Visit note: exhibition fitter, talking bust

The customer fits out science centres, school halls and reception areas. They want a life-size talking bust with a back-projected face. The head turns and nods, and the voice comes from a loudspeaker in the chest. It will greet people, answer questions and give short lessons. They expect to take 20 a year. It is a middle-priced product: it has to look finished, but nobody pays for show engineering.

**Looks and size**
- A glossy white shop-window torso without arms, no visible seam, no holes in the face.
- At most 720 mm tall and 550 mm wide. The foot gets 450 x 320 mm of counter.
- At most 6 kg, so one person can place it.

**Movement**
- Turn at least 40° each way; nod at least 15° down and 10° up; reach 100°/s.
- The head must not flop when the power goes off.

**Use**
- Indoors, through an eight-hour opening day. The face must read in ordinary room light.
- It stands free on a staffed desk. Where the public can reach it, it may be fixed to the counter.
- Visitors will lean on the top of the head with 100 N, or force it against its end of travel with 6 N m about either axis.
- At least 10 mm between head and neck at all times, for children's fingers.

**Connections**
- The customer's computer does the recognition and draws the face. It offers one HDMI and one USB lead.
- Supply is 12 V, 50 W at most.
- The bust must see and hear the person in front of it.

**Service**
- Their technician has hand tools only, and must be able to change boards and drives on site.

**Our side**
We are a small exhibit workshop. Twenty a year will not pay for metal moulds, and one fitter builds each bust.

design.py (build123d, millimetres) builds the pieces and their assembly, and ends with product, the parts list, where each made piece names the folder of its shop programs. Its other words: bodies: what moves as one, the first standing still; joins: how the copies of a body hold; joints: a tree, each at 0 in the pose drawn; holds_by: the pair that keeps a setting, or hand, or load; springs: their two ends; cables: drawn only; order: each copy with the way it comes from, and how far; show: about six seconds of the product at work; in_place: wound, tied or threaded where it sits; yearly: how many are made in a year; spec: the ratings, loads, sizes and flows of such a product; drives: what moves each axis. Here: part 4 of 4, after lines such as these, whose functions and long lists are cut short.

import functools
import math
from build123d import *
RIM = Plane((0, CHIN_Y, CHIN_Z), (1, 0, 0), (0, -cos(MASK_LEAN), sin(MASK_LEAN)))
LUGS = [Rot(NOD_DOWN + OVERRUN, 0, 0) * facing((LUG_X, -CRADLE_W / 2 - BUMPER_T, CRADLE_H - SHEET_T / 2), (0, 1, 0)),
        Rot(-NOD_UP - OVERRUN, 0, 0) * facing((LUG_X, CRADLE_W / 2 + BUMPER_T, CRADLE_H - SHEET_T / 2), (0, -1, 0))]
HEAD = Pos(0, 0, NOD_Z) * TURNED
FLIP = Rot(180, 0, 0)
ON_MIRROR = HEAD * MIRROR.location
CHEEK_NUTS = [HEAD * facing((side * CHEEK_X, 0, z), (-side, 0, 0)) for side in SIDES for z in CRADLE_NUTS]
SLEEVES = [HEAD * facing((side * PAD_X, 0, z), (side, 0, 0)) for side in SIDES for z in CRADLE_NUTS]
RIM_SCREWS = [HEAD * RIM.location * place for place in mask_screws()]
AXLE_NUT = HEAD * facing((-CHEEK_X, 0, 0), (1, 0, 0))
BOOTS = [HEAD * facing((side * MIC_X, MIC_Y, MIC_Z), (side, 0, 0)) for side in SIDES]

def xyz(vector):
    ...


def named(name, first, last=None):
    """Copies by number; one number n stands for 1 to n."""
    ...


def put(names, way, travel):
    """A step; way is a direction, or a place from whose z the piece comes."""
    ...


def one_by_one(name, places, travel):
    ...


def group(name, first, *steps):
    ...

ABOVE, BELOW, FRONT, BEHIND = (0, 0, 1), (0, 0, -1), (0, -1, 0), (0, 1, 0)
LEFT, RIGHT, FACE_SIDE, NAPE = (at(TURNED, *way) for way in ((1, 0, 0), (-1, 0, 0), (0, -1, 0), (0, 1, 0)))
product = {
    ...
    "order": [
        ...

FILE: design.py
        put("@boards", BELOW, 30), put(named("Tray screw", 4), BELOW, 20),
        {"put": ["Balance spring-1"], "path": [xyz(RIGHT * 7), xyz(NAPE * 4), [0, 0, 40]]},
        group("cover", "Neck cover-1", *one_by_one("Bumper", [HEAD * lug for lug in LUGS], 5)),
        put("@cover", ABOVE, 60), put(named("Cover screw", 2), LEFT, 22),
        group("cradle", "Cradle-1", *one_by_one("Clinch nut", CHEEK_NUTS, 5), put("Axle nut-1", AXLE_NUT, 5)),
        put("@cradle", ABOVE, 70),  # it goes on bowed forward, where the spring is slack, and is then raised
        put(named("Cradle screw", 3), LEFT, 12), put("Pivot screw-1", LEFT, 12), put("Idler axle-1", RIGHT, 18),
        group("mirror", "Mirror holder-1", put(named("Insert", 5, 7), ON_MIRROR, 6), put("Mirror-1", ON_MIRROR * FLIP, 5)),
        group("optics", "Optics carrier-1",
              put(["Projector-1", "Focus wheel-1"], FACE_SIDE, 50), put("Tripod screw-1", LEFT, 12), put("Fisheye lens-1", ABOVE, 8), put("Clamp screw-1", LEFT, 15),
              put(named("Mirror spring", 3), ON_MIRROR * FLIP, 10), {"put": ["@mirror"], "path": [xyz(Plane(ON_MIRROR).z_dir * -3), xyz(Plane(ON_MIRROR).y_dir * -90)]},
              put(named("Mirror screw", 3), ON_MIRROR, 18)),
        *[group(f"microphone {k}", f"Microphone boot-{k}", put(f"Microphone-{k}", place, 8)) for k, place in enumerate(BOOTS, 1)],
        group("head", "Head shell-1",
              put(named("Insert", 4), FACE_SIDE, 8), *one_by_one("Rim insert", RIM_SCREWS, 6), *one_by_one("Shell sleeve", SLEEVES, 28),
              *[{"put": [f"@microphone {k}"], "path": [xyz(way * 15), xyz(FACE_SIDE * 90)]} for k, way in enumerate((RIGHT, LEFT), 1)],
              put("Camera-1", HEAD * RIM.location * FLIP, 10),
              put("Fan gasket-1", FACE_SIDE, 200), put(["Fan frame-1", "Fan rotor-1"], FACE_SIDE, 200), put(named("Fan washer", 4), FACE_SIDE, 5), put(named("Fan screw", 4), FACE_SIDE, 20),
              put("@optics", FACE_SIDE, 170), put(named("Carrier screw", 4), FACE_SIDE, 10)),
        put("@head", ABOVE, 100), put(named("Shell screw", 2), LEFT, 30), put(named("Shell screw", 3, 4), RIGHT, 30),
        put(["Video plug-1", "Projector plug-1"], FACE_SIDE, 150),  # through the open face
        {"put": ["Head tie-1"], "in_place": "tied"},  # likewise; then the thin leads are pressed into their cleats
        put("Mask-1", HEAD * RIM.location, 20), *one_by_one("Mask screw", RIM_SCREWS, 8),
    ],
    "show": [
        {"light": True, "seconds": 0.4},
        {"move": {"pan": 30, "nod": -6}, "seconds": 1},
        {"move": {"nod": 18}, "seconds": 0.6},
        {"move": {"nod": 0}, "seconds": 0.6},
        {"move": {"pan": -40, "nod": -13}, "seconds": 1.4},
        {"move": {"nod": 15}, "seconds": 0.8},
        {"move": {"pan": 0, "nod": 0}, "seconds": 1.2},
    ],
    "spec": {"grams": 5200, "volts": 12, "watts": 50,
             "loads": [{"on": "Head shell-1", "newtons": 100, "way": [0, 0, -1]},  # a visitor leans on the head, or forces it against its stops
                       {"joint": "nod", "newton_metres": 6}, {"joint": "pan", "newton_metres": 6}]},
}
